**Background**

Many people who have had a stroke can't open or close one hand properly. They need hundreds of slow repetitions a day, at home, often with only a relative to help. We sell home therapy products online and want a pneumatic hand rehabilitation glove. The first version is for the right hand, size extra large: hands 195 to 210 mm long, with up to 110 mm from knuckle to fingertip. Most returns in this category come from transit damage and from gloves that nobody can get onto a curled hand.

**Goals**

- Close and open all five digits. Fingers: at least 60° at the knuckle, 90° at the middle joint and 50° at the end joint. Thumb: 45° and 50°.
- Aim for 0.5 N m closing and 0.3 N m opening at each finger joint.
- Take no more than 4 s for each movement.
- Help the hand to hold a ball or cup of 0.5 kg.
- Let the user leave out any digit by hand, without a menu.
- Let one helper put the glove on a hand that curls up.
- Accept our existing mirror glove: one switch on a 3.5 mm jack plug.

**Constraints**

- No more than 250 g on the hand and 950 g in all.
- Anything that stands beside the user fits within 150 mm across and 70 mm high, with nothing plugged in.
- Two hours of training on a charge, at a mean draw of 9 W. Charging is by USB-C, 5 V, 2 A.
- One control stops the drive even if the electronics hang, and every digit is free within 2 s.
- Indoor use, against skin, with sweat.
- In its parcel the product sees shocks of 200 g. Nothing inside may come loose.
- 20,000 a year. It sells at about €180, so the factory cost should stay near €45.

---

**Pulling as well as pushing**

Opening is the harder half of this brief. A hand after a stroke tends to curl by itself, so a drive that only pushes it shut is of little use. A flat bladder on each finger would be the cheapest actuator, but under suction it just flattens. A bellows works both ways. I stand one on clips along the back of each digit. Pressure lengthens it, the cloth beneath can't lengthen, and the digit curls. Suction shortens it and lifts the digit. The wearer's own joints are the only pivots, so no bearing has to line up with them.

The fingers limit the size. At the knuckles, the axes of the middle and ring finger's bellows lie 22 mm apart, so I make the crests 20 mm across and the roots 12 mm. With a 0.9 mm wall the mean diameter is 16 − 0.9 = 15.1 mm, or 179 mm². That gives 18 N at 100 kPa and 11 N at 60 kPa of suction. The axis stands 15 mm above the cloth and about 27 mm from the wearer's joint. Closing therefore starts from 18 N × 27 mm = 0.49 N m, of which I expect 0.44 to remain after the folds' stiffness. In opening, the folds take up to 3.3 N, which leaves about 0.19 N m at the weakest section. Both fall short of the aim. To reach 0.3 N m with the remaining 7.4 N I'd need a lever of 41 mm, with every clip 14 mm taller on a hand that has to pass through sleeves. I know no cheap cure for the shortfall, so I have to ask you: will these torques do for the first version?

A bellows could be blown straight, one piece to a digit, with no joints to leak. It would resist closing and help opening, but with the air off it would also push against a hand that curls. I blow short sections instead, each bent as it sits in the closed hand, so that a vented glove rests in that curl. The middle finger's curl adds up to 200°, which a straight parison won't follow in one mould; a single section bends 60° at most. Five kinds of section make up all five digits. Their walls run from 0.9 mm at 10° of bend to 0.5 mm at 50° and 60°, so that they should all come straight together at 14 to 18 kPa of suction. The price is 29 sections and 34 cemented joints in a glove, and the opening force that the folds take. Soft PVC suits both blow moulding and solvent cement; silicone would suit neither.

**Holding it to cloth**

Each neck snaps sideways into a nylon clip. In a curled finger the pressure lifts the bellows away from the hand, so a mouth on the side isn't pulled open. There are 24 ring clips in a glove. Sewing each one would take too much labour for the cost target, so two moulded studs pass through the cloth and are hot-staked flush in a plate, with felt toward the skin. The tip cap takes the last section's whole moment, so its studs stand in line with the finger: at most 0.27 N m over 8 mm is 34 N, or 6 MPa in a 2.6 mm stud. The five base clips are sewn.

The finger backs are 2 mm laminate, die-cut. The fingertip pockets are 1 mm stretch cloth, heat-set on a last, and the wrap is foam laminate moulded over a hand form. The wrap opens on the palm side under a hook-tape flap, so that a helper can lay it round the hand.

**What stays off the hand**

Pump, battery and two changeover valves weigh 160 + 102 + 44 = 306 g. On the wrist they would break the 250 g limit by themselves, so they go into a table unit at the end of an 8 x 5 mm hose.

To leave out a digit I could use five more solenoid valves, at 22 g and 1.5 W each. That is 110 g on the hand and up to 7.5 W out of 9, besides the cost. A moulded acetal cock with a silicone sleeve does the job with a quarter turn. It also helps with putting the glove on: draw the empty glove straight, shut all five cocks, and it stays open. The cocks are fanned out so that their wings clear each other. A polypropylene splitter in a small ABS box feeds them through 5 x 3 mm tube.

**Air, current and a way to stop**

The bellows add up to 990 mm and hold about 0.14 L; a metre of hose adds 0.02 L, though the model draws only about a quarter of that length yet. Going from −60 to +100 kPa takes 0.16 × 1.6 = 0.26 L of free air. A brushed diaphragm pump of 9 L/min gives 0.15 L/s in free air, and about half of that over the stroke, so 3 to 4 s. Along its curve I estimate 3.3 s to close and 2.4 s to open. It stalls at 120 kPa, and a relief valve opens at 105.

The battery holds 7.4 V × 3 Ah = 22 Wh, which at 9 W lasts 2.5 h. A rocker cuts it off from the control board, pump and valves, whatever the firmware does. A vent valve that is open without current then empties the lines through a 1.2 mm hole, in about a second by my estimate. The rocker's lead has a connector of its own series, so it can't be swapped with a pump or valve lead. A second board carries the USB-C charger and the mirror glove's jack.

**A unit that gets thrown about**

The unit is two ABS shells, parted 18 mm above the table. All the side openings lie on that parting, half in each shell, so none needs a slide in the mould. At 200 g the battery pushes with 0.102 × 9.81 × 200 = 200 N. Ribs stand edge-on round it, and a stamped steel channel holds it down. The pump would push with 314 N, while its rubber sleeve holds it lengthwise with only some 23 N. Two ribs therefore stand 1 mm before each end, clear of it in normal running.

**Putting it together**

The clips are staked while the cloth lies open; then the pockets are overlocked on. Each bellows is cemented in a nest, tried at 150 kPa and pressed into its clips. The unit is piped, wired and tried in the open bottom shell, and the top goes on as a plain lid. To reach the battery, one takes out four screws from below, then the control board and the steel channel. The hose unplugs with a quarter turn.

**Against the brief**

- Range: to be tested. It is laid out for 70°, 100° and 60° in the fingers, and 50° and 60° in the thumb. As moulded, though, the knuckles of thumb and index finger rest at 40°, and so do the fingers' end joints, the little finger's at 30°; pressure has to bend them the rest of the way. Where it can't, those sections must be moulded with more bend.
- Torque: missed. About 0.44 N m closing and 0.19 opening at the weakest section.
- Stroke: 3.3 s and 2.4 s estimated; to be timed.
- Holding 0.5 kg: to be tested. 0.44 N m over 110 mm is 4 N a finger. Four fingers, gripping on two sides at a friction of 0.4, hold 13 N against 5 N if the palm backs the object. Against the thumb alone, its smaller force governs, and I have yet to work that out.
- Leaving out a digit: met, one cock each.
- Fit, and putting it on a curled hand: to be tested.
- Mirror glove: met on paper, 3.5 mm jack.
- Mass: about 170 g on the hand and 778 g in all, estimated; to be weighed. A full metre of hose adds about 28 g.
- Table unit: met, about 136 mm across over the rocker and 60 mm high, against 150 and 70.
- Two hours at 9 W, charged by USB-C: met on paper, 2.5 h.
- Stop: the rocker meets it. Release within 2 s is missed for a digit whose cock was shut under pressure or suction; it stays held until someone turns the cock. Before anyone trains with the glove, a shut cock has to open its bellows to the room. The pump, no longer the shut cocks, must then hold the empty glove straight while it is put on. For the others I estimate about a second, to be timed.
- Hundreds of repetitions a day: not shown. Folds, cemented joints and the pump's brushes need an endurance run; how many years it must stand for is a question to you.
- Skin and sweat: to be tested.
- Parcel shock: to be tested. The pump's end ribs are the part I trust least. Their stress from a blow across the 1 mm gap has to be calculated, as does the sleeve's hold when the pump pulls upward.
- Cost: not costed. Hand cocks, a brushed pump, moulded clips and die-cut cloth serve it; 34 cemented joints work against it.

Other weak spots remain. Only the wearer's joints and the set suction stop a finger at straight, so the suction has to be set with care. Care isn't enough for a weak finger or thumb, which could be bent backward: before release, each digit needs a stop of its own at straight. The model has neither this change nor the one to the cocks yet: its shut cocks still seal the bellows, and its digits have no such stops. On a straight finger some 35 mm of back strip is spare and bunches; the strip must be shaped to fold outward between the clips, off the skin. The little finger's short tube bends tightly beside its valve, and has yet to be tried for kinks, which would keep that finger from venting. If it kinks, the valve has to move to widen the bend.

design.py (build123d, millimetres) builds the pieces and their assembly, and ends with product, the parts list, where each made piece names the folder of its shop programs. Its other words: bodies: what moves as one, the first standing still; joins: how the copies of a body hold; joints: a tree, each at 0 in the pose drawn; stops: copies that meet at the end of a range; cables: drawn only; order: each copy with the way it comes from, and how far; show: about six seconds of the product at work; stands: false if it is held, hung or bolted down; mounted: what a wall, door or bench holds; slings: cloth or cord fast to two bodies; bends: pressed aside as the other moves; yearly: how many are made in a year; spec: the ratings, loads, sizes and flows of such a product; drives: what moves each axis; tools: tool points with their payload. Part 1 of 3:

FILE: design.py
"""Pneumatic hand rehabilitation glove, right hand, extra large, as worn with the fist closed, and its pump unit."""
import functools
import math

from build123d import *


DRAFT, CORE_DRAFT = 1, 0.6
SHUT_OFF = 3  # the draft of walls with notches at the rim, where cavity and core shut on each other
CORE_TAPER = math.tan(math.radians(CORE_DRAFT))
UP, DOWN = (Align.CENTER, Align.CENTER, Align.MIN), (Align.CENTER, Align.CENTER, Align.MAX)

CREST_D, ROOT_D, NECK_D = 20, 12, 11
FOLD_R = 0.35  # crests and roots are rounded so on their hollow side
NECK_RUN = 4.5  # straight neck to each side of a clip's middle
LAP = 3  # socket and spigot reach so far past a clip's middle
SOCKET_ID, SPIGOT_HOLE, SPIGOT_LEAD, BOND_PLAY = 10, 8.8, 0.1, 0.05  # the mould sizes the spigot, which is then bored open; a thick-walled socket is reamed
SPIGOT_D = SOCKET_ID - BOND_PLAY
# Bend, length from clip to clip, folds, wall. The walls are graded, so that all sections come straight together, at 14 to 18 kPa of suction; for this the long one has a fifth fold
SECTIONS = {"root": (10, 31, 4, 0.9), "flat": (10, 34, 4, 0.9), "bent": (30, 34, 4, 0.6), "tight": (50, 34, 4, 0.5), "long": (60, 44, 5, 0.5)}

# Clips
CLIP_W, CLIP_H, CLIP_R, CLIP_WALL, CLIP_WEB, FOOT_W = 8, 15, 10, 1.5, 2, 13
SEAT_D, THROAT, THROAT_RUN, MOUTH, JAW_REACH = NECK_D + 0.1, 8.2, 4.2, 11, 7
# Two studs under each foot pass through the cloth and are hot-staked flush in a plate. Their collars stop the plate when it has squeezed the cloth by 40 %
STUD_D, STUD_COLLAR, STUD_HEAD, STUD_HEAD_H, STUD_PLAY, STUD_PITCH, CLAMPED = 2.6, 3.8, 4.6, 1, 0.1, 8, 1.2
CAP_STUD, HEEL_L = 2, 8.5  # the tip cap's front stud, and the heel that carries its rear one
STUDS = {"ring": ((0, -STUD_PITCH / 2), (0, STUD_PITCH / 2)), "tip": ((CAP_STUD - STUD_PITCH, 0), (CAP_STUD, 0))}
BACKERS = {"ring": (-4, 4, 15), "tip": (-12, 6, 12)}  # each plate's two ends along the digit, and its width
BACKER_T, BACKER_CORNER, BACKER_EDGE, PUNCH_D = 1.6, 3.5, 0.6, 4
LINING_LAP, LINING_T = 1, 0.5  # felt between each plate and the skin
BACKER_UNDER = CLIP_H + CLAMPED + BACKER_T
CAP_BACK, CAP_EDGE, CAP_NOSE, OPEN_SIDE, CAP_SEAT, CATCH = 4, 6.5, 9.5, 6, 7.7, 0.7
BUTTON_D, BUTTON_AT, BUTTON_T, BUTTON_NIB, PILOT_L, PLUG_WALL = 10.6, 5.7, 1, 7.7, 5, 1
BASE_TAIL, BASE_FOOT, BASE_BELLY = 14, 7, 5
COLLAR_D, COLLAR_T, FITTING_HOLE = 12.6, 1.5, 7
FITTING_SHOULDER = LAP + COLLAR_T + CLIP_WALL + 0.5

# Cloth
CLOTH, STRIP_W, ROOT_W, CREASE_R = 2, 21, 17, 3  # a finger's back is narrower at its root, where the straps pass
ROOT_TAPER = (10, 5)  # it widens between these distances before the first ring clip
POCKET_T, POCKET_MOUTH, SLIT, SLIT_END = 1, 8, 1, 6  # a pocket's one slit ends so far under the seam
TAPE_T, TAPE_W, HOOK_T, THREAD_D, STRAP_R = 0.5, 7, 1, 0.6, 2
OVERLOCK, ZIGZAG = (1, 2), (2, 3)  # a stitch's length and throw
UNDER = CLIP_H + CLOTH  # from a bellows' axis to the inside of the cloth
HINGE_DEPTH = CLIP_H + CLOTH / 2  # a section turns about the crease in its cloth

# Fingers: base clip's place, roll about the arm, splay, dip, and the sections from base to tip
FINGERS = {
    "index": ((26, 40, 114), 19, 4, -4, ("root", "bent", "tight", "tight", "bent", "root")),
    "middle": ((16, 34, 91), 20, 4, -3, ("bent", "bent", "tight", "tight", "bent", "flat")),
    "ring": ((23, 33, 69), 20, 4, -7, ("bent", "bent", "tight", "tight", "bent", "flat")),
    "little": ((39, 27, 39), 25, 3, -1, ("flat", "long", "long", "bent", "bent")),
}
# The three sizes of finger cloth: the fingers that take each, and its pocket's depth at the mouth, at the two creases and at the tip
CUTS = {"Index": (("index",), (23, 22, 20, 18)), "Long": (("middle", "ring"), (23, 22, 20, 18)), "Little": (("little",), (19, 19, 18, 17))}
THUMB_AT, THUMB_RISE, THUMB_SECTIONS = (90, 0, 164), 38, ("root", "root", "root", "bent", "bent", "bent")
THUMB_FIXED = 2  # sections that lie on the wrap
# The wearer's joints and how far each closes from straight; each is spanned by two sections, which share its turn, but the little finger's end joint by one
FINGER_JOINTS, THUMB_JOINTS = {"knuckle": 70, "middle joint": 100, "end joint": 60}, {"knuckle": 50, "end joint": 60}

# Wrap: its halves meet at y = 0. Rows: x, top, bottom, then (depth, z) from the top down, for the back and for the palm
WRAP_ROWS = [
    (-9, 183, 44, ((9, 181), (15, 165), (20, 144), (22, 129), (20, 116), (15, 102), (10, 75), (7, 58), (4, 47)),
     ((9, 181), (14, 166), (7, 148), (4, 125), (4, 100), (5, 75), (8, 59), (6, 47))),
    (9, 182, 42, ((9, 180), (15, 164), (22, 145), (25, 130), (24, 117), (20, 104), (16, 75), (11, 56), (5, 45)),
     ((9, 180), (14, 166), (7, 148), (4, 125), (4, 100), (5, 75), (9, 58), (7, 46))),
    (27, 180, 41, ((9, 178), (15, 163), (23, 146), (25, 132), (24, 118), (21, 105), (17, 75), (14, 55), (8, 44)),
     ((9, 178), (14, 165), (7, 148), (4, 125), (4, 100), (5, 75), (9, 57), (7, 45))),
    (45, 174, 41, ((9, 172), (16, 159), (23, 145), (25, 132), (25, 118), (24, 105), (19, 77), (15, 55), (10, 44)),
     ((9, 172), (14, 161), (9, 145), (8, 124), (8, 100), (8, 75), (10, 58), (7, 45))),
    (63, 164, 46, ((9, 162), (17, 152), (24, 140), (27, 129), (27, 117), (26, 104), (21, 78), (15, 59), (8, 49)),
     ((9, 162), (14, 153), (13, 140), (12, 122), (12, 100), (12, 77), (12, 60), (7, 49))),
    (81, 151, 53, ((9, 149), (18, 143), (25, 134), (29, 124), (30, 114), (29, 103), (23, 78), (16, 64), (8, 55)),
     ((8, 149), (14, 144), (17, 135), (17, 120), (17, 100), (17, 79), (14, 64), (7, 55))),
    (99, 148, 57, ((9, 147), (19, 141), (26, 132), (31, 122), (33, 112), (33, 101), (26, 78), (17, 65), (8, 58)),
     ((8, 147), (15, 142), (20, 132), (22, 118), (22, 100), (21, 80), (16, 66), (8, 59))),
    (117, 149, 59, ((9, 148), (20, 142), (27, 133), (32, 123), (34, 112), (34, 101), (28, 79), (18, 66), (9, 60)),
     ((9, 148), (16, 143), (22, 132), (25, 118), (25, 101), (23, 82), (17, 68), (9, 61))),
    (135, 150, 60, ((9, 149), (20, 143), (28, 134), (33, 124), (35, 113), (35, 102), (29, 79), (19, 67), (9, 61)),
     ((9, 149), (17, 143), (23, 132), (26, 118), (27, 102), (24, 83), (18, 69), (9, 62))),
]
# Its edges, seen from the palm, as (x, z)
WEB_X, WEB_LEVEL, WEB_LEAN = 27, 150, 7  # the front edge: its x at this height, and how it leans
KNUCKLE_W, KNUCKLE_TOP, PAST_TOP, PAST_BOTTOM = 19, 141, 190, 30
CUFF_EDGE = {1: ((117, 155), (118, 122), (104, 50)), -1: ((117, 155), (118, 122), (113, 97), (104, 80))}  # back and palm
OPENING_Z = 62  # the wrap opens from its front edge at this height to the end of the palm's cuff
FLAP_FRONT, FLAP_EDGE = ((50, PAST_BOTTOM), (38, 134)), ((90, 136), (97, 127), (103, 105), (105, 88), (105, 50))
CLOSURE_AT, CLOSURE, HOOK_BITE = (70, 108), (38, 38), 0.8  # the hook tape under the flap, and how far it sinks into the loops

# Thumb sleeve. Its top runs under the clips; a row at each clip and halfway between: underside (x, z), half width, the seam's depth under the top
THUMB_ROWS = [
    ((38, 146), 14, 12), ((27, 148), 14, 13), ((14, 148), 14, 17), ((2, 147), 15, 26), ((-8, 145), 15, 30),
    ((-17, 143), 15, 29), ((-24, 142), 15, 25), ((-31, 141), 14, 20), ((-35, 140), 13, 14), ((-39, 138.5), 12, 8), ((-44, 135), 10, 4),
]
THUMB_END = (-53.8, 135)  # the last row's top
THUMB_SINK = 0.3  # the clips press so far into the cloth
THUMB_TONGUE = (175, (36, 173), (42, PAST_TOP))  # from this height up the thumb's back reaches into the wrap, so that the second clip's studs have whole holes in it
THUMB_SEAM, THUMB_WINDOW = ((-49, 135), (-38, 146), (-19, 152.5)), ((1, 156), (11, 162), (19, 165), (28, 161))  # back and pocket meet along the first

# Air lines: 5 x 3 tube and 8 x 5 hose
TUBE_D, TUBE_BORE, HOSE_D, HOSE_BORE = 5, 3, 8, 5
TUBE_BARB = (3.3, 3.7, 1.9, 7)  # stem, barb, bore, length
HOSE_BARB = (5.3, 5.9, 3.6, 10)
FINE_BORE, FINE_BARB, STUB_D = 2, (2.8, 3.2, 1.4, 6), 3  # 5 x 2 tube grips the plain stubs of sensor and vent valve
PUMP_BORE = 2.5  # 5 x 2.5 tube grips the plain nozzles of pump and solenoid valves, and stays open in its bends under suction

# Selector valves
BARREL_D, BARREL_BORE, BARREL_TOP, BARREL_FOOT, VALVE_SHOULDER = 10, 6.6, 5, 9.5, 6.5
PLUG_D, HUB_D, HUB_H, HUB_HOLLOW, WING_L, WING_T = 6.4, 12.5, 4.5, 7, 31, 4.5
# A greased rubber sleeve on the plug, squeezed 17 %, seals the ports from each other and from the room
SEAL_D, SEAL_L, SEAL_PORT, SEAL_GROOVE, SEAL_STRETCH, CORE_D, CORE_FLATS = 7.1, 5, 2.3, 6.6, 0.09, 4.2, 3.4
LUG_W, LUG_H, QUARTER = 2.4, 1.6, 90
BEAD_OUT, BEAD_H, BEAD_LAND, BEAD_LEAD, LEG_SLIT, LEG_ROOT = 0.45, 1.6, 0.3, 25, 3.8, 4.2  # the legs give 0.35 each, a strain of 2.7 %
VALVES = {  # place, roll about the arm, slope toward the wrist, lift; fanned out, so that each wing turns clear of its neighbours in any setting
    "index": ((78, 48, 96), 17, -42, 16), "middle": ((62, 39, 87), 40, -5, 13), "ring": ((68, 33, 63), 36, -13, 12),
    "little": ((72, 24, 45), 72, -8, -20), "thumb": ((129, 41, 149), -55, -100, 31),
}

# Splitter box. The four short tubes and the thumb's carry it
BOX_AT, BOX_ROLL, BOX_SLOPE, BOX_LIFT = (106, 33, 66), 54, -4, 15
BOX_L, BOX_W, BOX_H, BOX_SPLIT, BOX_CUT, BOX_CORNER, BOX_EDGE, BOX_WALL = 45, 70, 19, 7, 9, 6, 2, 1.6
LID_SEAM = (2.2, 0.6, 0.3)  # a fine groove runs round the lid's top: how far in, width, depth
PORT_PITCH, HEADER_X, HEADER_D, HEADER_BORE, HEADER_HALF, HEADER_SHOULDER = 14, 22, 8, 5, 26, 6
BOX_SCREWS, CRADLE_T, HOSE_GRIP = ((9, 0), (36, -9), (36, 9)), 1.2, 0.7
SMALL_SCREW = (2.2, 6.5, 4.2, 1.8)  # thread, length, head, head's height: ISO 7049
SMALL_BOSS, SMALL_PILOT, SMALL_CLEAR, SCREW_SEAT = 4.6, 1.8, 2.5, 1.5
PORTS = {name: (k - 1.5) * PORT_PITCH for k, name in enumerate(FINGERS)}

# Straps: x of the turn through the web; then the leg on the palm and the leg on the back, each as
# y, z, roll, slope, width at the turn, length, width, and how far its round end lies to the side
STRAPS = {
    "Thumb strap": (20, (-2.5, 138, -2, 14.5, 20, 76, 38, -12), (18, 150, -26, -1, 12, 64, 26, 8)),
    "Middle strap": (2, (2, 110, 0, 14.5, 10, 86, 20, -13), (22, 106, 16, 2, 4, 58, 14, 0)),
    "Little strap": (-5, (2, 64, 3, 13, 10, 93, 18, 11), (10, 59, 15, 5, 8, 62, 15, -5)),
}
TAPER_RUN = 30
PATCHES = {"wide": (28, 21, 3), "narrow": (30, 10, -1), "back": (22, 14, 3), "small": (18, 8, 2)}  # length, width, and how far past the round end's middle


def bend_radius(kind):
    bend, length = SECTIONS[kind][:2]
    return (length - 2 * NECK_RUN) / math.radians(bend)


def on_bend(kind, part):
    """From a clip to a place on the bend of the section that follows it; part runs from 0 to 1."""
    return Pos(NECK_RUN, 0, -bend_radius(kind)) * Rot(0, SECTIONS[kind][0] * part, 0) * Pos(0, 0, bend_radius(kind))


def next_clip(kind):
    return on_bend(kind, 1) * Pos(NECK_RUN, 0, 0)


def half_run(kind):
    """From a clip along the cloth to the crease under the next section."""
    return NECK_RUN + (bend_radius(kind) - HINGE_DEPTH) * math.tan(math.radians(SECTIONS[kind][0] / 2))


def crease(kind):
    """From a clip to that crease: y along it, z toward the middle of the section."""
    return Pos(half_run(kind), 0, -HINGE_DEPTH) * Rot(0, SECTIONS[kind][0] / 2, 0)


def clip_row(base, kinds):
    """A digit's clips from base to tip: x runs along the bellows, z away from the cloth."""
    places = [base]
    for kind in kinds:
        places.append(places[-1] * next_clip(kind))
    return places


def on_back(at, roll, slope=0, lift=0):
    """A place on the back of the hand: x toward the elbow, z outward, y toward the little finger."""
    return Pos(at) * Rot(-90 - roll, 0, 0) * Rot(0, 0, -slope) * Rot(0, -lift, 0)


KINDS = {name: finger[4] for name, finger in FINGERS.items()} | {"thumb": THUMB_SECTIONS}
TIP = {digit: len(kinds) for digit, kinds in KINDS.items()}  # the number of each digit's last clip, its tip cap
CLIPS = {name: clip_row(Pos(at) * Rot(-roll, -splay, 0) * Rot(-90, 0, 180) * Rot(0, dip, 0), kinds) for name, (at, roll, splay, dip, kinds) in FINGERS.items()}
CLIPS["thumb"] = clip_row(Pos(THUMB_AT) * Rot(0, 0, 180) * Rot(0, -THUMB_RISE, 0), THUMB_SECTIONS)
VALVE_AT = {name: on_back(*valve) for name, valve in VALVES.items()}
BOX = on_back(BOX_AT, BOX_ROLL, BOX_SLOPE, BOX_LIFT)
SPLITTER = BOX * Pos(HEADER_X, 0, BOX_SPLIT)


# ---------------------------------------------------------------- bellows and clips

def fold_line(kind, side, out):
    """Start, middle and end of each round along a section's top (side 1) or underside (side -1), out from the middle of its wall."""
    folds, wall = SECTIONS[kind][2:]
    turn = FOLD_R + wall / 2
    radii = [NECK_D / 2 + turn, *[CREST_D / 2 - turn, ROOT_D / 2 + turn] * folds]
    centres = [(on_bend(kind, k / (2 * folds)) * Pos(0, 0, side * (r - wall / 2))).position for k, r in enumerate(radii[:-1] + radii[:1])]
    runs = [b - a for a, b in zip(centres, centres[1:])]
    flanks = [run.normalized().rotate(Axis.Y, -side * (90 + (-1) ** k * math.degrees(math.asin(2 * turn / run.length)))) for k, run in enumerate(runs)]
    normals = [Vector(0, 0, side), *flanks, Plane(next_clip(kind)).z_dir * side]
    return [[centre + normal * (out - (-1) ** k * turn) for normal in (a, (a + b).normalized(), b)] for k, (centre, a, b) in enumerate(zip(centres, normals, normals[1:]))]


def bellows_body(kind, inset=0, past=0):
    """A section's outside, or with its wall as inset the room in it, run on past both ends."""
    out, neck, spigot = SECTIONS[kind][3] / 2 - inset, NECK_D / 2 - inset, SPIGOT_D / 2 - inset
    ring = lambda place, x, r: tuple((place * Pos(x, 0, z)).position for z in (r, -r))
    rounds = [list(zip(*pair)) for pair in zip(fold_line(kind, 1, out), fold_line(kind, -1, out))]
    flanks = [[ring(Pos(), -LAP - past, neck), rounds[0][0]], *([a[-1], b[0]] for a, b in zip(rounds, rounds[1:]))]
    steps = [(-LAP - 0.2 - inset, neck), (-LAP - inset, spigot), (LAP - 1, spigot), (LAP, spigot - SPIGOT_LEAD), *[(LAP + past, spigot - SPIGOT_LEAD)] * bool(past)]
    end = [rounds[-1][-1], *(ring(next_clip(kind), *step) for step in steps)]
    with BuildPart() as body:
        for rings in (*(rings for pair in zip(flanks, rounds) for rings in pair), end):
            for top, bottom in rings:
                with BuildSketch(Plane((top + bottom) / 2, x_dir=bottom - top, z_dir=(bottom - top).cross(Vector(0, 1, 0)))):
                    Circle((top - bottom).length / 2)
            loft(ruled=rings is end)
    return body.part


def reamed(kind):
    return NECK_D - 2 * SECTIONS[kind][3] < SOCKET_ID


def make_bellows(kind):
    outside, room = bellows_body(kind), bellows_body(kind, SECTIONS[kind][3], 1)
    with BuildPart() as bellows:
        add(outside)
        add(room, mode=Mode.SUBTRACT)
        add(next_clip(kind) * bore(SPIGOT_HOLE, LAP - PILOT_L - 0.2, LAP + 1), mode=Mode.SUBTRACT)
        if reamed(kind):
            add(bore(SOCKET_ID, -LAP - 1, LAP + 0.2), mode=Mode.SUBTRACT)
    return bellows.part


def drafted(view, plane, depth, draft=DRAFT):
    """A view raised from a plane by depth (lowered, if that is negative), with draft."""
    block = Compound([Solid.extrude_taper(face, (0, 0, abs(depth)), draft) for face in view.faces()])
    return plane.location * (block if depth > 0 else block.mirror(Plane.XY))


def arch(inset=0):
    """A clip seen along the bellows: round on top, drawn in toward the foot."""
    with BuildSketch() as outline:
        with BuildLine():
            top = ThreePointArc((CLIP_R - inset, 0), (0, CLIP_R - inset), (inset - CLIP_R, 0))
            Polyline(top @ 1, (inset - FOOT_W / 2, inset - CLIP_H), (FOOT_W / 2 - inset, inset - CLIP_H), top @ 0)
        make_face()
    return outline.sketch


def mouth(grow=0):
    """The side opening of a ring clip, flared as a lead-in for the neck."""
    with BuildSketch() as opening:
        half = [(0, THROAT / 2 + grow), (THROAT_RUN, THROAT / 2 + grow), (JAW_REACH, MOUTH / 2 + grow), (CLIP_R + 1, MOUTH / 2 + grow)]
        Polygon(*[(y, -z) for y, z in half], *half[::-1], align=None)
        with Locations((JAW_REACH - grow, 0)):
            Rectangle(CLIP_R, 2 * (CLIP_H + 1), align=(Align.MIN, Align.CENTER))
    return opening.sketch


def studs(foot, staked):
    """The two studs under a foot, with their heads formed, or as they are moulded."""
    r, head, plate = STUD_D / 2, STUD_HEAD / 2, CLIP_H + CLAMPED
    proud = STUD_HEAD_H * ((head ** 2 + head * r + r ** 2) / (3 * r ** 2) - 1)  # what the head takes
    end = [(r, STUD_HEAD_H - BACKER_UNDER), (head, -BACKER_UNDER)] if staked else [(r, 0.3 - BACKER_UNDER - proud), (r - 0.3, -BACKER_UNDER - proud)]
    with BuildPart() as stud:
        with BuildSketch(Plane.XZ):
            Polygon((0, 0.5 - CLIP_H), (STUD_COLLAR / 2, 0.5 - CLIP_H), (STUD_COLLAR / 2, -plate), (r, -plate), *end, (0, end[-1][1]), align=None)
        revolve(axis=Axis.Z)
    return [Pos(at) * stud.part for at in STUDS[foot]]


def make_ring_clip(staked=True):
    outline, hollow, pins = arch() - mouth() - Circle(SEAT_D / 2), arch(CLIP_WALL) - mouth(CLIP_WALL) - Circle(SEAT_D / 2 + CLIP_WALL), studs("ring", staked)
    with BuildPart() as clip:
        add(drafted(outline, Plane.YZ, CLIP_W / 2))
        add(drafted(hollow, Plane.YZ.offset(CLIP_W / 2), (CLIP_WEB - CLIP_W) / 2), mode=Mode.SUBTRACT)
        mirror(about=Plane.YZ)
        add(pins)
    return clip.part


def side_block(side_view):
    """A tip cap's or base clip's outside: its side view, rounded by the arch, flat on the open side."""
    front_view = arch()
    with BuildPart() as block:
        add(drafted(side_view, Plane.XZ, CLIP_R + 1))
        mirror(about=Plane.XZ)
        extrude(Plane.YZ * front_view, 2 * BASE_TAIL, both=True, mode=Mode.INTERSECT)
        split(bisect_by=Plane.XZ.offset(-OPEN_SIDE), keep=Keep.TOP)
    return block.part


def side_pocket(side_view, floor):
    """A pocket from the open side down to y = floor."""
    return drafted(side_view, Plane.XZ.offset(-OPEN_SIDE), OPEN_SIDE - floor, CORE_DRAFT)


def side_notch(x0, x1, d, catch=0):
    """A round-bottomed notch across a wall, from the open side; with catch, its throat is narrower, behind a lead-in."""
    half = [(0, d / 2 - catch), (CLIP_R / 3, d / 2 - catch + 0.05), (CLIP_R, d / 2 + 0.2 + 2 * catch)]
    with BuildPart() as notch:
        with BuildSketch(Plane.YZ.offset(x0)):
            Circle(d / 2)
            Polygon(*[(y, -z) for y, z in half], *half[::-1], align=None)
        extrude(amount=x1 - x0)
    return notch.part


def cap_view(inset=0, top=CLIP_R + 1):
    with BuildSketch() as view:
        with BuildLine():
            nose = ThreePointArc((CAP_EDGE - inset, inset - CLIP_H), (CAP_NOSE - inset, -2), (CAP_EDGE - inset, CLIP_R + 1))
            Polyline(nose @ 1, (inset - CAP_BACK, CLIP_R + 1), (inset - CAP_BACK, inset - CLIP_H), nose @ 0)
        make_face()
        with Locations((0, top)):
            Rectangle(4 * CAP_NOSE, 2 * CLIP_H + CLIP_R, align=(Align.CENTER, Align.MAX), mode=Mode.INTERSECT)
    return view.sketch


def make_tip_cap(staked=True):
    heel = Pos(-HEEL_L, -CLIP_H) * Rectangle(HEEL_L, CLIP_WALL, align=Align.MIN)
    block, pins, low = side_block(cap_view() + heel), studs("tip", staked), BUTTON_D / 2 + 0.2
    rib = Pos(BUTTON_AT - 0.15 - CLIP_WALL / 2, 1) * Rectangle(CLIP_WALL, 2 * low + 3)
    shelf = Pos(0, -low - CLIP_WALL / 2) * Rectangle(4 * CAP_NOSE, CLIP_WALL)
    rooms = (cap_view(CLIP_WALL - 0.2, low + 1.3) - rib - shelf).faces()
    cuts = [side_pocket(room, 0.9 - FOOT_W / 2 if room.center().Y < -low else -low) for room in rooms]
    cuts += [side_notch(-CAP_BACK - 1, 0, SEAT_D), side_notch(0, BUTTON_AT, CAP_SEAT, CATCH)]
    with BuildPart() as cap:
        add(block)
        add(cuts, mode=Mode.SUBTRACT)
        add(pins)
    return cap.part


def base_view():
    with BuildSketch() as view:
        Polygon((CLIP_W / 2, -CLIP_H), (CLIP_W / 2, CLIP_R + 1), (-BASE_TAIL, CLIP_R + 1), (-BASE_TAIL, -BASE_BELLY), (-BASE_FOOT - 2, -BASE_BELLY - 3),
                (-BASE_FOOT, -CLIP_H), align=None)
    return view.sketch


def make_base_clip():
    block, low, collar = side_block(base_view()), COLLAR_D / 2 + 0.2, -LAP - COLLAR_T
    room = lambda x0, x1, z0, z1: Pos(x0, z0) * Rectangle(x1 - x0, z1 - z0, align=Align.MIN)
    cuts = [
        side_pocket(room(collar - 0.15, -LAP + 0.15, -low, low), -low),  # holds the fitting's collar
        side_pocket(room(-LAP + CLIP_WALL + 0.15, CLIP_W / 2 - CLIP_WALL, -low, low), -low),
        side_pocket(room(CLIP_WALL - BASE_TAIL, collar - CLIP_WALL, CLIP_WALL - BASE_BELLY, low), -CLIP_R - 1),  # window
        side_pocket(room(CLIP_WALL - BASE_FOOT, CLIP_W / 2 - CLIP_WALL, CLIP_WALL - CLIP_H, -low - CLIP_WALL), -CLIP_R - 1),  # the eye by which the foot is sewn on
        side_notch(-LAP, CLIP_W, SEAT_D, CATCH), side_notch(-BASE_TAIL - 1, collar, TUBE_D + 0.3),
    ]
    with BuildPart() as clip:
        add(block)
        add(cuts, mode=Mode.SUBTRACT)
    return clip.part


def backer_outline(foot, grow=0):
    rear, front, width = BACKERS[foot]
    return Pos((rear + front) / 2, 0) * RectangleRounded(front - rear + 2 * grow, width + 2 * grow, BACKER_CORNER + grow)


def make_backing_plate(foot):
    """Rounded toward the wearer, and countersunk there for the studs' heads."""
    outline = backer_outline(foot)
    with BuildPart() as plate:
        extrude(outline, BACKER_T)
        fillet(plate.edges().group_by(Axis.Z)[0], BACKER_EDGE)
        with Locations(*STUDS[foot]):
            Cylinder((STUD_D + STUD_PLAY) / 2, BACKER_T, align=UP, mode=Mode.SUBTRACT)
            Cone(STUD_HEAD / 2, STUD_D / 2, STUD_HEAD_H, align=UP, mode=Mode.SUBTRACT)
    return plate.part


def make_lining(foot):
    outline = backer_outline(foot, LINING_LAP)
    with BuildPart() as lining:
        extrude(outline, -LINING_T)
    return lining.part


def make_tip_plug():
    """Bonded into the last spigot."""
    pilot, hub, flange, end = (SPIGOT_HOLE - BOND_PLAY) / 2, CAP_SEAT / 2 - 0.05, LAP + PLUG_WALL, LAP - PILOT_L
    with BuildPart() as plug:
        with BuildSketch():
            Polygon((end, pilot - PLUG_WALL), (LAP - 0.5, pilot - PLUG_WALL - 0.1), (LAP, hub - 1.1), (BUTTON_AT + 0.5, hub - 1.2), (BUTTON_AT + 0.5, 0), (BUTTON_NIB, 0), (BUTTON_NIB, 2),
                    (BUTTON_AT + BUTTON_T, BUTTON_D / 2), (BUTTON_AT, BUTTON_D / 2), (BUTTON_AT, hub), (flange, hub), (flange, SPIGOT_D / 2), (LAP, SPIGOT_D / 2), (LAP, pilot),
                    (end + 0.5, pilot), (end, pilot - 0.3), align=None)
        revolve(axis=Axis.X)
    return plug.part


def barb(size, start, shoulder, shoulder_d):
    """A hose tail along x: a shoulder from start on, then stem and barb."""
    stem, crest, _, length = size
    with BuildPart() as tail:
        with BuildSketch():
            Polygon((start, 0), (shoulder + length, 0), (shoulder + length, stem / 2), (shoulder + length / 2, crest / 2), (shoulder + length / 2, stem / 2),
                    (shoulder, stem / 2), (shoulder, shoulder_d / 2), (start, shoulder_d / 2), align=None)
        revolve(axis=Axis.X)
    return tail.part


def bore(d, x0, x1):
    return Solid.make_cylinder(d / 2, x1 - x0, Plane.YZ.offset(x0))


def passage(d, x0, x1):
    """A cored hole along x, d across at x1 and narrowing toward x0."""
    return Solid.make_cone(d / 2 - (x1 - x0) * CORE_TAPER, d / 2, x1 - x0, Plane.YZ.offset(x0))


def make_base_fitting():
    """Along x from the bellows toward its tube."""
    tail = barb(TUBE_BARB, LAP, FITTING_SHOULDER, TUBE_D)
    with BuildPart() as fitting:
        with BuildSketch():
            Polygon((-LAP, FITTING_HOLE / 2), (LAP - 0.2, FITTING_HOLE / 2), (LAP - 0.2, 0), (LAP + COLLAR_T, 0), (LAP + COLLAR_T, COLLAR_D / 2), (LAP, COLLAR_D / 2),
                    (LAP, SPIGOT_D / 2), (1 - LAP, SPIGOT_D / 2), (-LAP, SPIGOT_D / 2 - 0.4), align=None)
        revolve(axis=Axis.X)
        add(tail)
        add(passage(TUBE_BARB[2], 0, FITTING_SHOULDER + TUBE_BARB[3]), mode=Mode.SUBTRACT)
    return fitting.part


# ---------------------------------------------------------------- finger cloth
# A finger's back is one die-cut strip from the wrap to the tip. Its pocket is one piece under the last three clips, slit once from below

def cut_kinds(cut):
    return KINDS[CUTS[cut][0][0]]


def flat_run(kind):
    """From a clip along the cloth to where the crease begins."""
    return half_run(kind) - (CREASE_R + CLOTH / 2) * math.tan(math.radians(SECTIONS[kind][0] / 2))


def back_plan(kinds, k):
    """What of a finger's back lies flat under clip k: round at both ends of the strip, and punched for the studs."""
    last = k == len(kinds)
    rear, front = -flat_run(kinds[k - 1]) if k else 0, 0 if last else flat_run(kinds[k])
    widths = [(rear, ROOT_W if k < 2 else STRIP_W), *[(-ROOT_TAPER[0], ROOT_W), (-ROOT_TAPER[1], STRIP_W)] * (k == 1), (front, STRIP_W if k else ROOT_W)]
    with BuildSketch() as plan:
        Polygon(*((x, -width / 2) for x, width in widths), *((x, width / 2) for x, width in widths[::-1]), align=None)
        if last or not k:
            Circle(widths[0][1] / 2)
        if k:
            with Locations(*STUDS["tip" if last else "ring"]):
                Circle(PUNCH_D / 2, mode=Mode.SUBTRACT)
    return plan.sketch


def make_finger_back(cut):
    kinds = cut_kinds(cut)
    planes = [Plane(place * Pos(0, 0, -UNDER)) for place in clip_row(Pos(), kinds)]
    plans = [back_plan(kinds, k) for k in range(len(planes))]
    with BuildPart() as back:
        for k, plane in enumerate(planes):
            extrude(plane * plans[k], CLOTH, dir=plane.z_dir)
            for kind in kinds[k:k + 1]:  # the crease that follows
                with BuildSketch(Plane(plane.location * Plane.YZ.offset(flat_run(kind)).location)):
                    Rectangle(STRIP_W if k else ROOT_W, CLOTH, align=(Align.CENTER, Align.MIN))
                revolve(axis=Axis(plane.from_local_coords((flat_run(kind), 0, -CREASE_R)), plane.y_dir), revolution_arc=SECTIONS[kind][0])
    return back.part


def pocket_section(depth, inset=0, above=0):
    """A pocket seen along the finger: its outside, or the room in it."""
    r, low = STRIP_W / 2 - inset, STRIP_W / 2 - depth
    with BuildSketch() as section:
        with BuildLine():
            Polyline((r, low), (r, above), (-r, above), (-r, low))
            ThreePointArc((-r, low), (0, low - r), (r, low))
        make_face()
    return section.sketch


def pocket_rows(cut):
    """Under the back at a pocket's mouth, at its two creases and at its tip, about the last ring clip."""
    before, last = cut_kinds(cut)[-2:]
    first, under = next_clip(before).inverse(), lambda kind: crease(kind) * Pos(0, 0, -CLOTH / 2 / math.cos(math.radians(SECTIONS[kind][0] / 2)))
    return [first * Pos(-POCKET_MOUTH, 0, -UNDER), first * under(before), under(last), next_clip(last) * Pos(0, 0, -UNDER)]


def pocket_body(cut, inset=0, above=0):
    rows, views = pocket_rows(cut), [Plane.YZ * pocket_section(depth, inset, above) for depth in CUTS[cut][1]]
    sections, half, end = [row * view for row, view in zip(rows, views)], rows[-1] * split(views[-1], Plane.XZ), Plane(rows[-1])
    with BuildPart() as body:
        loft(sections, ruled=True)
        revolve(half.faces(), Axis(end.origin, end.z_dir), 180)
        if inset:
            extrude(sections[0], POCKET_MOUTH, dir=-Plane(rows[0]).x_dir)
    return body.part


def pocket_slit(cut):
    return pocket_rows(cut)[1] * Pos(0, 0, -SLIT_END) * Box(SLIT, 2 * STRIP_W, STRIP_W, align=DOWN)


def make_pocket(cut):
    outside, room, slit = pocket_body(cut), pocket_body(cut, POCKET_T, 1), pocket_slit(cut)
    with BuildPart() as pocket:
        add(outside)
        add([room, slit], mode=Mode.SUBTRACT)
    return pocket.part


def zigzag(path, normal, stitch):
    """Thread that is thrown from side to side along a path; normal gives the way out of the cloth at a point."""
    count, run = round(path.length / stitch[0]), 20
    with BuildPart() as thread:
        for first in range(0, count, run):
            for k in range(first, min(first + run, count) + 1):
                at, along = path @ (k / count), path % (k / count)
                with BuildSketch(Plane(at, x_dir=normal(at).cross(along), z_dir=along)):
                    with Locations(((-1) ** k * stitch[1] / 2, 0)):
                        Rectangle(1.5 * THREAD_D, THREAD_D)
            loft(ruled=True)
    return thread.part


def make_overlock(cut):
    """One run from the root along both edges of a finger's back and round its tip; it takes the pocket in."""
    kinds, r = cut_kinds(cut), STRIP_W / 2
    row, level = clip_row(Pos(), kinds), Pos(0, 0, THREAD_D - UNDER)
    creases = [place * crease(kind) * Pos(0, 0, THREAD_D - CLOTH / 2) for place, kind in zip(row, kinds)]
    edge = [(place * Pos(x, width / 2, 0)).position for place, x, width in (
        (level, 0, ROOT_W), (creases[0], 0, ROOT_W), (row[1] * level, -ROOT_TAPER[1], STRIP_W), *((place, 0, STRIP_W) for place in (*creases[1:], row[-1] * level)))]
    end = Plane(row[-1] * level)
    with BuildLine() as rim:
        FilletPolyline(*((at.X, -at.Y, at.Z) for at in edge), radius=CREASE_R)
        ThreePointArc(*(end.from_local_coords(at) for at in ((0, -r), (r, 0), (0, r))))
        FilletPolyline(*edge[::-1], radius=CREASE_R)
    return zigzag(rim.wire(), lambda at: at - end.origin if (at - end.origin).length < r + 0.001 else Vector(0, at.Y, 0), OVERLOCK)


# ---------------------------------------------------------------- wrap, thumb sleeve and straps

def half_section(points, side, grow, sole):
    """One half of the wrap at a row, grown outward by grow, and closed sole past the seam."""
    line = Edge.make_spline(points, [Vector(0, side, 0), Vector(0, -side, 0)], scale=False)
    steps = 24
    moved = [line.position_at(k / steps) + line.tangent_at(k / steps).cross(Vector(-side, 0, 0)) * grow for k in range(steps + 1)]
    reach = line.length / steps
    outline = Edge.make_spline(moved, [Vector(0, side * reach, 0), Vector(0, -side * reach, 0)], parameters=list(range(steps + 1)), scale=False)
    corners = [moved[-1], moved[-1] - Vector(0, side * sole, 0), moved[0] - Vector(0, side * sole, 0), moved[0]]
    return Wire([outline, *(Edge.make_line(a, b) for a, b in zip(corners, corners[1:]))])


@functools.cache
def wrap_body(side, grow, sole=1):
    """The back (side 1) or the palm (side -1) of the hand as the wrap shapes it."""
    rows = [[Vector(x, side * y, z) for y, z in ((0, top), *(back if side > 0 else palm), (0, bottom))] for x, top, bottom, back, palm in WRAP_ROWS]
    return Solid.make_loft([half_section(row, side, grow, sole) for row in rows])


def side_view(*edges):
    """An outline seen from the palm, of corners (x, z) and of curves through several, with straight lines between them."""
    edges = [edge if isinstance(edge[0], tuple) else (edge,) for edge in edges]
    with BuildSketch() as view:
        with BuildLine():
            for edge, after in zip(edges, edges[1:] + edges[:1]):
                if len(edge) > 1:
                    Spline(*edge)
                if edge[-1] != after[0]:
                    Line(edge[-1], after[0])
        make_face()
    return view.sketch


def cut_to(view, side):
    """What lies inside an outline, on one side of the seam."""
    return extrude(Plane.XZ * view, 60, dir=(0, side, 0))


def on_web(z, ahead=0):
    return WEB_X + (z - WEB_LEVEL) * math.tan(math.radians(WEB_LEAN)) - ahead, z


def shifted(edge, by):
    return tuple((x + by, z) for x, z in edge)


CUFF_TOP, CUFF_END = (CUFF_EDGE[1][0][0], PAST_TOP), CUFF_EDGE[-1][-1]
CROWN_EDGE = (on_web(THUMB_TONGUE[0]), *THUMB_TONGUE[1:])
PANELS = {  # side, inner face's height over the wrap, outline
    "Wrap back": (1, -CLOTH, side_view(on_web(PAST_BOTTOM), *CROWN_EDGE, CUFF_TOP, CUFF_EDGE[1], (CUFF_END[0], PAST_BOTTOM))),
    "Wrap palm": (-1, -CLOTH, side_view(on_web(OPENING_Z), *CROWN_EDGE, CUFF_TOP, CUFF_EDGE[-1])),
    "Knuckle panel": (1, -CLOTH, side_view(on_web(PAST_BOTTOM, KNUCKLE_W), on_web(KNUCKLE_TOP, KNUCKLE_W), on_web(KNUCKLE_TOP), on_web(PAST_BOTTOM))),
    "Edge panel": (-1, -CLOTH, side_view(on_web(PAST_BOTTOM, KNUCKLE_W), on_web(OPENING_Z - SLIT, KNUCKLE_W), on_web(OPENING_Z - SLIT),
                                         (CUFF_END[0], CUFF_END[1] - SLIT), (CUFF_END[0], PAST_BOTTOM))),
    "Wrap flap": (-1, 0, side_view(*FLAP_FRONT, FLAP_EDGE)),
}
BINDINGS = {"Back": ("Wrap back", CUFF_EDGE[1]), "Palm": ("Wrap palm", CUFF_EDGE[-1]), "Flap": ("Wrap flap", FLAP_EDGE)}
PUNCHED = {"Wrap back": (1,), "Wrap palm": (1,), "Thumb back": (2, 3, 4, 5, 6)}  # for these clips of the thumb; the first bridges the wrap's seam, with a stud in each panel


def stud_places(name):
    """Where the studs of the thumb's clips enter a panel."""
    side = PANELS[name][0] if name in PANELS else 0
    return [CLIPS["thumb"][k] * Pos(x, y, -CLIP_H) for k in PUNCHED.get(name, ()) for x, y in STUDS["tip" if k == TIP["thumb"] else "ring"] if side * y <= 0]


def punches(name):
    return [place * Pos(0, 0, -CLOTH / 2) * Cylinder(PUNCH_D / 2, 3 * CLOTH) for place in stud_places(name)]


def wrap_layer(side, inner, thickness, view, cuts=()):
    outside, room, kept = wrap_body(side, inner + thickness), wrap_body(side, inner, 2), cut_to(view, side)
    with BuildPart() as layer:
        add(outside & kept)
        add([room, *cuts], mode=Mode.SUBTRACT)
    return layer.part


def make_panel(name):
    side, inner, view = PANELS[name]
    return wrap_layer(side, inner, CLOTH, view, punches(name))


def make_binding(name):
    """Tape, folded over a panel's edge."""
    panel, edge = BINDINGS[name]
    side, inner, _ = PANELS[panel]
    return wrap_layer(side, inner - TAPE_T, CLOTH + 2 * TAPE_T, side_view(shifted(edge, TAPE_T), shifted(edge, -TAPE_W)[::-1]), [make_panel(panel)])


def make_closure():
    return wrap_layer(-1, -HOOK_BITE, HOOK_T, Pos(CLOSURE_AT) * RectangleRounded(*CLOSURE, 4))


def seam_on(body, side, edge, stitch, view=None):
    """Stitches on a body's face, along a curve of the side view, as far as that runs inside view."""
    line, steps = Spline(*edge), 80
    spots = [spot for spot in (line @ (k / steps) for k in range(steps + 1)) if not view or view.face().is_inside(spot)]
    hits = [hit for spot in spots for hit in body.find_intersection_points(Axis((spot.X, 60 * side, spot.Y), (0, -side, 0)))[:1] if hit[0].Y * side > 1]
    return zigzag(Spline(*(at for at, _ in hits[:-2:3] + hits[-1:])), lambda at: sum((out for near, out in hits if (near - at).length < TAPE_W), Vector()), stitch)


def make_binding_seam(name):
    panel, edge = BINDINGS[name]
    side, inner, view = PANELS[panel]
    return seam_on(wrap_body(side, inner + CLOTH + TAPE_T), side, shifted(edge, -TAPE_W / 2), ZIGZAG, view)


def thumb_section(top, bottom, half, seam, insets):
    """The sleeve across the thumb: flat on its crown, and widest at a ridge by the seam. insets: at top, ridge and underside."""
    down, across, eased = (bottom - top).normalized(), Vector(0, half - insets[1], 0), insets[1] / half
    middle = top + down * seam
    top, bottom = top + down * insets[0], bottom - down * insets[2]
    edges = []
    for out in (across, -across):
        edges += [Edge.make_bezier(top, top + out * (0.5 + 0.6 * eased), top + out * (0.85 + 0.2 * eased), top + (middle - top) * 0.35 + out * 0.92, middle + out),
                  Edge.make_bezier(middle + out, middle + (bottom - middle) * 0.55 + out * 0.75, bottom + out * 0.55, bottom)]
    return Wire(edges)


@functools.cache
def thumb_body(inset=0, past=0):
    """The sleeve's outside, or the room inside its cloth, run on past the last row."""
    places = [place for k in range(1, 6) for place in (CLIPS["thumb"][k] * on_bend(THUMB_SECTIONS[k], 0.5), CLIPS["thumb"][k + 1])]
    tops = [(place * Pos(0, 0, THUMB_SINK - CLIP_H)).position for place in places] + [Vector(THUMB_END[0], 0, THUMB_END[1])]
    rows = [(top, Vector(x, 0, z), half, seam) for top, ((x, z), half, seam) in zip(tops, THUMB_ROWS)]
    sections = []
    for before, row, after in zip([rows[0], *rows], rows, [*rows[1:], rows[-1]]):
        slant = [(after[k] - before[k]).normalized().cross((row[1] - row[0]).normalized()).length for k in (0, 1)]
        sections.append(thumb_section(*row, (inset / slant[0], 1.1 * inset, inset / slant[1])))
    sleeve = Solid.make_loft(sections)
    end = sections[-1] if inset else thumb_section(*rows[-1], (past, past, 1.5 * past))
    return sleeve + Solid.make_loft([sections[-1], Pos(0, 0, -past) * end]) if past else sleeve


THUMB_EDGE, BELOW_TIP = (*THUMB_SEAM, THUMB_WINDOW[0]), THUMB_END[1] - 2 * CLOTH
THUMB_PANELS = {  # thickness, how far it closes over the tip, outline
    "Thumb back": (CLOTH, 0, side_view((THUMB_END[0] - CLIP_H, BELOW_TIP), (THUMB_SEAM[0][0], BELOW_TIP), THUMB_EDGE, (*THUMB_WINDOW[:-1], on_web(THUMB_WINDOW[-1][1])), *CROWN_EDGE,
                                       (THUMB_END[0] - CLIP_H, PAST_TOP))),
    "Thumb pocket": (POCKET_T, POCKET_T, side_view((THUMB_END[0] - CLIP_H, BELOW_TIP), (THUMB_WINDOW[0][0], BELOW_TIP), THUMB_EDGE[::-1], (THUMB_END[0] - CLIP_H, THUMB_END[1]))),
}


def make_thumb_cloth(name):
    """One smooth panel lies over the thumb from seam to seam. The pocket under it is of thin stretch cloth, and its mouth is free, so that it gives as the thumb straightens."""
    thickness, closed, view = THUMB_PANELS[name]
    outside, room, kept, holes = thumb_body(0, closed), thumb_body(thickness, 0 if closed else 1), extrude(Plane.XZ * view, STRIP_W, both=True), punches(name)
    with BuildPart() as cloth:
        add(outside & kept)
        add([room, *holes], mode=Mode.SUBTRACT)
    return cloth.part


def make_thumb_seam(side):
    """The overlock along the sleeve's ridge, and round the window for the thumb's web."""
    return seam_on(thumb_body(), side, (*THUMB_SEAM, *((x, z + OVERLOCK[0]) for x, z in THUMB_WINDOW)), OVERLOCK)


def make_root_seam(side):
    """The zigzag that joins sleeve and wrap."""
    return seam_on(thumb_body(), side, (on_web(THUMB_WINDOW[-1][1] + ZIGZAG[0]), on_web(THUMB_TONGUE[0] + ZIGZAG[0])), ZIGZAG)


def make_web_seam():
    """The zigzag that hems the palm's front edge."""
    return seam_on(wrap_body(-1, 0), -1, tuple(on_web(z, -ZIGZAG[1]) for z in (OPENING_Z + TAPE_W, THUMB_WINDOW[-1][1])), ZIGZAG)


def strap_turn(name, leg):
    """Where a strap's palm leg (0) or back leg (1) begins to turn out of the web: x toward the elbow, z outward."""
    x, *legs = STRAPS[name]
    y, z, roll = legs[leg][:3]
    return Pos(x, y, z) * Rot(-90 - roll if leg else 90 + roll, 0, 0)


def strap_leg(name, leg):
    """The underside of a leg, from the end of its turn."""
    return strap_turn(name, leg) * Pos(STRAP_R, 0, 0) * Rot(0, -STRAPS[name][1 + leg][3], 0) * Pos(0, 0, STRAP_R)


def tongue_end(name, leg):
    """The middle of a leg's round end, with x along the tongue."""
    length, width, aside = STRAPS[name][1 + leg][5:]
    return Pos(length - width / 2, aside) * Rot(0, 0, math.degrees(math.atan2(aside, length - width / 2)) / 2)


def tongue_corners(name, leg):
    """A leg's outline in the flat: from one side of its turn, round the tip, to the other."""
    neck, length, width, _ = STRAPS[name][1 + leg][4:]
    end, run = tongue_end(name, leg), max(length - width / 2 - TAPER_RUN - 12 * leg, 8)
    at = lambda x, y: tuple((end * Pos(x, y)).position)[:2]
    return [(0, -neck / 2), (3, -neck / 2), at(-run, -width / 2), at(0, -width / 2), at(width / 2, 0), at(0, width / 2), at(-run, width / 2), (3, neck / 2), (0, neck / 2)]


def tongue(name, leg):
    corners = tongue_corners(name, leg)
    with BuildSketch() as outline:
        with BuildLine():
            Polyline(*corners[5:], *corners[:4])
            ThreePointArc(*corners[3:6])
        make_face()
    return outline.sketch


def web_corners(name):
    return [(strap_turn(name, leg) * Pos(0, side * STRAPS[name][1 + leg][4] / 2, 0)).position for leg in (0, 1) for side in (-1, 1)]


def make_strap(name):
    tongues = [strap_leg(name, leg) * tongue(name, leg) for leg in (0, 1)]
    with BuildPart() as strap:
        extrude(Face(Wire.make_polygon(web_corners(name))), CLOTH, dir=(-1, 0, 0))
        for leg in (0, 1):
            slope, neck = STRAPS[name][1 + leg][3:5]
            turn = Plane(strap_turn(name, leg))
            with BuildSketch(turn):
                Rectangle(CLOTH, neck, align=(Align.MAX, Align.CENTER))
            revolve(axis=Axis(turn.from_local_coords((STRAP_R, 0, 0)), turn.y_dir), revolution_arc=90 - slope)
            extrude(tongues[leg], CLOTH, dir=Plane(strap_leg(name, leg)).z_dir)
    return strap.part


def patch_outline(size):
    return RectangleRounded(*PATCHES[size][:2], PATCHES[size][1] / 4)


def make_hook_patch(size):
    outline = patch_outline(size)
    with BuildPart() as patch:
        extrude(outline, -HOOK_T)
    return patch.part


def make_stitching(size):
    """The thread round a patch, on the strap's face."""
    path = patch_outline(size).wire()
    with BuildPart() as thread:
        with BuildSketch(Plane(path @ 0, z_dir=path % 0)):
            Circle(THREAD_D / 2)
        sweep(path=path)
    return thread.part


def patch_at(name, leg, size):
    return strap_leg(name, leg) * tongue_end(name, leg) * Pos(PATCHES[size][2] - PATCHES[size][0] / 2, 0, 0)


# ---------------------------------------------------------------- valves, splitter and air lines

def barrel_bore():
    """The seat of the plug."""
    return Rot(0, -90, 0) * passage(BARREL_BORE + 2 * BARREL_TOP * CORE_TAPER, -BARREL_FOOT, BARREL_TOP)


def make_valve_body():
    tail, port = barb(TUBE_BARB, 0, VALVE_SHOULDER, TUBE_D), passage(TUBE_BARB[2], 1, VALVE_SHOULDER + TUBE_BARB[3])
    with BuildPart() as body:
        with BuildSketch():
            Circle(BARREL_D / 2)
        extrude(amount=BARREL_TOP, taper=DRAFT)
        with BuildSketch():
            Circle(BARREL_D / 2)
        extrude(amount=BARREL_FOOT, dir=(0, 0, -1), taper=DRAFT)
        add([tail, tail.rotate(Axis.Z, 180)])
        add([barrel_bore(), port, port.rotate(Axis.Z, 180)], mode=Mode.SUBTRACT)
        with BuildSketch(Plane.XY.offset(BARREL_TOP - LUG_H)):  # the two quarters in which the plug's lugs turn
            with PolarLocations(0, 2), Locations((-LUG_W / 2 - 0.05, -LUG_W / 2 - 0.05)):
                Rectangle(BARREL_D, BARREL_D, align=Align.MIN)
        extrude(amount=LUG_H, mode=Mode.SUBTRACT)
    return body.part

def plug_core(under=0):
    """The plug's section inside its sleeve, which the two flats turn."""
    with BuildSketch() as core:
        Circle((CORE_D - under) / 2)
        Rectangle(CORE_FLATS - under, CORE_D + 1, mode=Mode.INTERSECT)
    return core.sketch


def make_valve_plug():
    hub, bead, core = BARREL_TOP + 0.1, -BARREL_FOOT - 0.1, plug_core()
    cone = [(PLUG_D / 2 + z * CORE_TAPER, z) for z in (bead, hub)]
    with BuildPart() as plug:
        with BuildSketch(Plane.XZ):
            Polygon((0, bead), *cone, (HUB_D / 2, hub), (HUB_D / 2, hub + HUB_H), (0, hub + HUB_H), align=None)
            Rectangle(HUB_D, SEAL_GROOVE, mode=Mode.SUBTRACT)
        revolve(axis=Axis.Z)
        extrude(core, SEAL_GROOVE / 2, both=True)
        with BuildSketch(Plane.XY.offset(bead)):  # the bead stands out only the way that the legs spring
            SlotCenterToCenter(2 * BEAD_OUT, 2 * cone[0][0])
        extrude(amount=-BEAD_LAND)
        extrude(plug.faces().sort_by(Axis.Z)[0], BEAD_H - BEAD_LAND, taper=BEAD_LEAD)
        with BuildSketch(Plane.XY.offset(hub + 1)):
            SlotOverall(WING_L, WING_T)
        extrude(amount=HUB_H - 1)
        with BuildSketch(Plane.XY.offset(hub)):  # lugs
            Circle(BARREL_D / 2 - 0.1)
            Rectangle(BARREL_D, LUG_W, mode=Mode.INTERSECT)
        extrude(amount=0.1 - LUG_H)
        with BuildSketch(Plane.XZ):  # hollow hub
            Polygon((0, hub - 0.5), (1.5, hub - 0.5), (1.6, hub + 1.5), (HUB_HOLLOW / 2 - 0.1, hub + 2), (HUB_HOLLOW / 2, hub + HUB_H), (0, hub + HUB_H), align=None)
        revolve(axis=Axis.Z, mode=Mode.SUBTRACT)
        add(bore(TUBE_BARB[2], -PLUG_D, PLUG_D), mode=Mode.SUBTRACT)
        with Locations((0, 0, -LEG_ROOT)):  # two springy legs carry the bead
            Box(LEG_SLIT, HUB_D, BARREL_FOOT, align=DOWN, mode=Mode.SUBTRACT)
    return plug.part


def make_valve_seal():
    core = plug_core(SEAL_STRETCH)
    with BuildPart() as seal:
        Cylinder(SEAL_D / 2, SEAL_L)
        chamfer(seal.edges().filter_by(GeomType.CIRCLE), 0.35)
        extrude(core, SEAL_L, both=True, mode=Mode.SUBTRACT)
        add(bore(SEAL_PORT, -SEAL_D, SEAL_D), mode=Mode.SUBTRACT)
    return seal.part


def make_o_ring(bore_d, cord):
    with BuildPart() as ring:
        Torus((bore_d + cord) / 2, cord / 2)
    return ring.part


SPLITTER_TAILS = [(Pos(0, y, 0) * Rot(0, 0, 180), TUBE_BARB, TUBE_D) for y in PORTS.values()] + [
    (Pos(0, PORTS["index"], 0), TUBE_BARB, TUBE_D), (Pos(0, PORTS["little"], 0), HOSE_BARB, HOSE_D - 1)]


def header_bore():
    return Rot(0, 0, -90) * passage(HEADER_BORE, BOX_WALL - HEADER_HALF, HEADER_HALF)


def make_splitter():
    tails = [place * barb(size, 0, HEADER_SHOULDER, d) for place, size, d in SPLITTER_TAILS]
    bores = [place * passage(size[2], 0.5, HEADER_SHOULDER + size[3]) for place, size, _ in SPLITTER_TAILS]
    with BuildPart() as splitter:
        Cylinder(HEADER_D / 2, 2 * HEADER_HALF, rotation=(90, 0, 0))
        add(tails)
        add([header_bore(), *bores], mode=Mode.SUBTRACT)
    return splitter.part


def make_splitter_cap():
    with BuildPart() as cap:
        Cylinder(HEADER_D / 2, BOX_WALL, align=UP)
        Cylinder(HEADER_BORE / 2 - 0.05, BOX_WALL, align=DOWN)
    return cap.part


def box_outline(inset=0):
    with BuildSketch() as outline:
        half = [(inset, BOX_W / 2 - BOX_CUT - 0.4 * inset), (BOX_CUT + 0.4 * inset, BOX_W / 2 - inset), (BOX_L - inset, BOX_W / 2 - inset)]
        Polygon(*[(x, -y) for x, y in half], *half[::-1], align=None)
        fillet(outline.vertices(), BOX_CORNER - inset)
    return outline.sketch


def box_block(way, inset=0):
    """The lid's (way 1) or base's (way -1) outside, or its room, from the parting at z = 0."""
    outline, depth = box_outline(inset), (BOX_H - BOX_SPLIT if way > 0 else BOX_SPLIT) - inset
    with BuildPart() as block:
        add(drafted(outline, Plane.XY, way * depth, SHUT_OFF))
        fillet(block.faces().sort_by(Axis.Z)[-1 if way > 0 else 0].edges(), BOX_EDGE - inset)
    return block.part


def box_half(way):
    """What lid and base share: walls, cradles for the splitter, and notches for the tubes."""
    outside, room, depth = box_block(way), box_block(way, BOX_WALL), (BOX_H - BOX_SPLIT if way > 0 else BOX_SPLIT) - BOX_WALL / 2
    notches = [Pos(0, y, 0) * bore(TUBE_D + 0.4, -1, 2 * BOX_WALL) for y in PORTS.values()]
    notches += [Pos(0, PORTS[name], 0) * bore(d, BOX_L - 2 * BOX_WALL, BOX_L + 1) for name, d in (("index", TUBE_D + 0.4), ("little", HOSE_D - HOSE_GRIP))]
    with BuildPart() as half:
        add(outside)
        add([room, *notches], mode=Mode.SUBTRACT)
        with BuildSketch():
            with Locations((HEADER_X, -PORT_PITCH), (HEADER_X, PORT_PITCH)):
                Rectangle(HEADER_D + 3, CRADLE_T)
        extrude(amount=way * depth, taper=-DRAFT / 2)
        with Locations(Plane.XZ * Pos(HEADER_X, 0)):
            Cylinder(HEADER_D / 2 + 0.05, 2 * HEADER_HALF, mode=Mode.SUBTRACT)
    return half.part


def boss(at, z0, z1, d, pilot, depth):
    """A screw boss from its root z0 to its face z1."""
    high, way = abs(z1 - z0), Rot(180 * (z1 > z0), 0, 0)
    with BuildPart() as post:
        Cone(d / 2, d / 2 + high * CORE_TAPER, high, align=UP)
        Cone(pilot / 2, pilot / 2 - depth * CORE_TAPER, depth, align=UP, mode=Mode.SUBTRACT)
    return Pos(*at, z1) * way * post.part


def lid_seam():
    inset, width, depth = LID_SEAM
    return extrude(Plane.XY.offset(BOX_H - BOX_SPLIT) * (box_outline(inset) - box_outline(inset + width)), depth, both=True)


def make_box_lid():
    half, groove, depth = box_half(1), lid_seam(), BOX_H - BOX_SPLIT - BOX_WALL
    posts = [boss(at, depth + 0.5, 0, SMALL_BOSS, SMALL_PILOT, depth - 2) for at in BOX_SCREWS]
    with BuildPart() as lid:
        add([half, *posts])
        add(groove, mode=Mode.SUBTRACT)
    return lid.part


def make_box_base():
    half, well = box_half(-1), SMALL_SCREW[2] / 2 + 0.3
    with BuildPart() as base:
        add(half)
        with Locations(*BOX_SCREWS):
            Cone(well + 1.4, well + 1.2, BOX_SPLIT - 1, align=DOWN)
            Cylinder(SMALL_CLEAR / 2, 2 * BOX_SPLIT, mode=Mode.SUBTRACT)
            with Locations((0, 0, -SCREW_SEAT)):
                Cone(well + 0.15, well, BOX_SPLIT, align=DOWN, mode=Mode.SUBTRACT)
    return base.part


def make_screw(size):
    d, length, head, high = size
    with BuildPart() as screw:
        Cylinder(head / 2, high, align=UP)
        fillet(screw.edges().sort_by(Axis.Z)[-1], high / 2)
        Cylinder(d / 2, length, align=DOWN)
        chamfer(screw.edges().sort_by(Axis.Z)[0], d / 4)
        with Locations((0, 0, high)):
            for turn in (0, 90):
                Box(head / 2, head / 8, high, rotation=(0, 0, turn), mode=Mode.SUBTRACT)
    return screw.part


def make_tube(start, end, through=(), d=TUBE_D, bore_d=TUBE_BORE, runs=(TUBE_BARB[3], TUBE_BARB[3])):
    """A length of tube between two shoulders, each with x pointing along its barb; runs: how far it stays straight at each."""
    a, b = Plane(start), Plane(end)
    leave, arrive = a.origin + a.x_dir * runs[0], b.origin + b.x_dir * runs[1]
    with BuildPart() as tube:
        with BuildLine() as way:
            Line(a.origin, leave)
            Spline(leave, *through, arrive, tangents=(a.x_dir, -b.x_dir), tangent_scalars=(1, 1))
            Line(arrive, b.origin)
        with BuildSketch(Plane(a.origin, z_dir=a.x_dir)):
            Circle(d / 2)
            Circle(bore_d / 2, mode=Mode.SUBTRACT)
        sweep(path=way.wire())
    return tube.part


BACKWARD = Rot(0, 0, 180)
# Of the polyurethane tubes, only the little finger's short one is bent tighter than three diameters, next to its valve
THUMB_WAY, THUMB_LOOP = [(108, 0, 152), (122, 4, 152), (130, 15, 152)], [(132, 79, 131), (169, 79, 95), (168, 64, 66)]


def make_bellows_tube(name):
    return make_tube(CLIPS[name][0] * BACKWARD * Pos(FITTING_SHOULDER, 0, 0), VALVE_AT[name] * BACKWARD * Pos(VALVE_SHOULDER, 0, 0), THUMB_WAY * (name == "thumb"),
                     runs=(BASE_TAIL - FITTING_SHOULDER, TUBE_BARB[3]))


def make_feed_tube(name):
    port = SPLITTER_TAILS[list(VALVES).index(name)][0]
    return make_tube(VALVE_AT[name] * Pos(VALVE_SHOULDER, 0, 0), SPLITTER * port * Pos(HEADER_SHOULDER, 0, 0), THUMB_LOOP * (name == "thumb"),
                     runs=(TUBE_BARB[3], HEADER_X - HEADER_SHOULDER - 1 + (name == "thumb") * 2))


# ---------------------------------------------------------------- pump unit
# It stands on the table at the hose's end
UNIT = Pos(292, 70, 0)
UNIT_R, UNIT_H, UNIT_SPLIT, UNIT_WALL, UNIT_HEEL, UNIT_BROW, UNIT_DRAFT, LIP_H, LIP_PLAY = 65, 60, 18, 2.2, 5, 2.5, 1.5, 1.5, 0.4
PORT_BAND = 6  # to each side of the parting, the wall has the shut-off's draft so far
FOOT_D, FOOT_H, FOOT_R, FACE_R, FACE_T = 10, 2, 50, 61, 2
FLOOR, DECK = FOOT_H + UNIT_WALL, UNIT_H - FACE_T - UNIT_WALL
CASE_SCREW, PUMP_SCREW, VALVE_SCREW = (2.9, 9.5, 5.5, 2.4), (2.9, 6.5, 5.5, 2.4), (2, 4, 4, 1.6)  # ISO 7049 and ISO 7045
BOSS_D, PILOT, CLEAR, WASHER = 5.8, 2.3, 3.2, (3.2, 7, 0.5)  # washer: ISO 7089
CASE_SCREWS = [(x, y) for x in (-14, 14) for y in (-55, 55)]
VENTS, VENT_SIZE = [(x, -5) for x in (-26, -20, -14, -8)], (2, 20)
PUMP_AT, PUMP_TURN, PUMP_D, PUMP_L, PUMP_HEAD, PUMP_PORTS = (0, -9.5, 24), 45, 32, 66, 34, 6  # turned, so that its tubes leave in wide bends
PUMP = Pos(PUMP_AT) * Rot(PUMP_TURN, 0, 0)
SLEEVE_T, SLEEVE_L, SLEEVE_X, SLEEVE_EARS, EAR_W, EAR_RISE, SLEEVE_GRIP = 2, 22, 5, 22, 9, 3, 0.7
# Ribs before both ends keep the pump from sliding out of its sleeve; they stand clear, so that it runs on rubber alone
PUMP_STOP, PUMP_STOPS, PUMP_FLOAT = (18, 1.8, 11.8), (-2.5, 2.5), 1  # length, thickness and top; places across the pump; gap
NOZZLE_D, NOZZLE_L = 3.4, 5
COIL, COIL_HEAD, COIL_HOLES = (20, 15, 13), (11, 7), 5  # frame; head's diameter and length
CROSS_Y, CROSS_SHOULDER, LINK_L, SENSOR_Y, RELIEF_Y, RISER = -35, 4.5, 12.5, -45, -52.5, 6
RELIEF_D, RELIEF_H, KEEPER_D, KEEPER_GAP = 8, 14, 3, 0.5  # a pin of the top shell stands over the relief valve
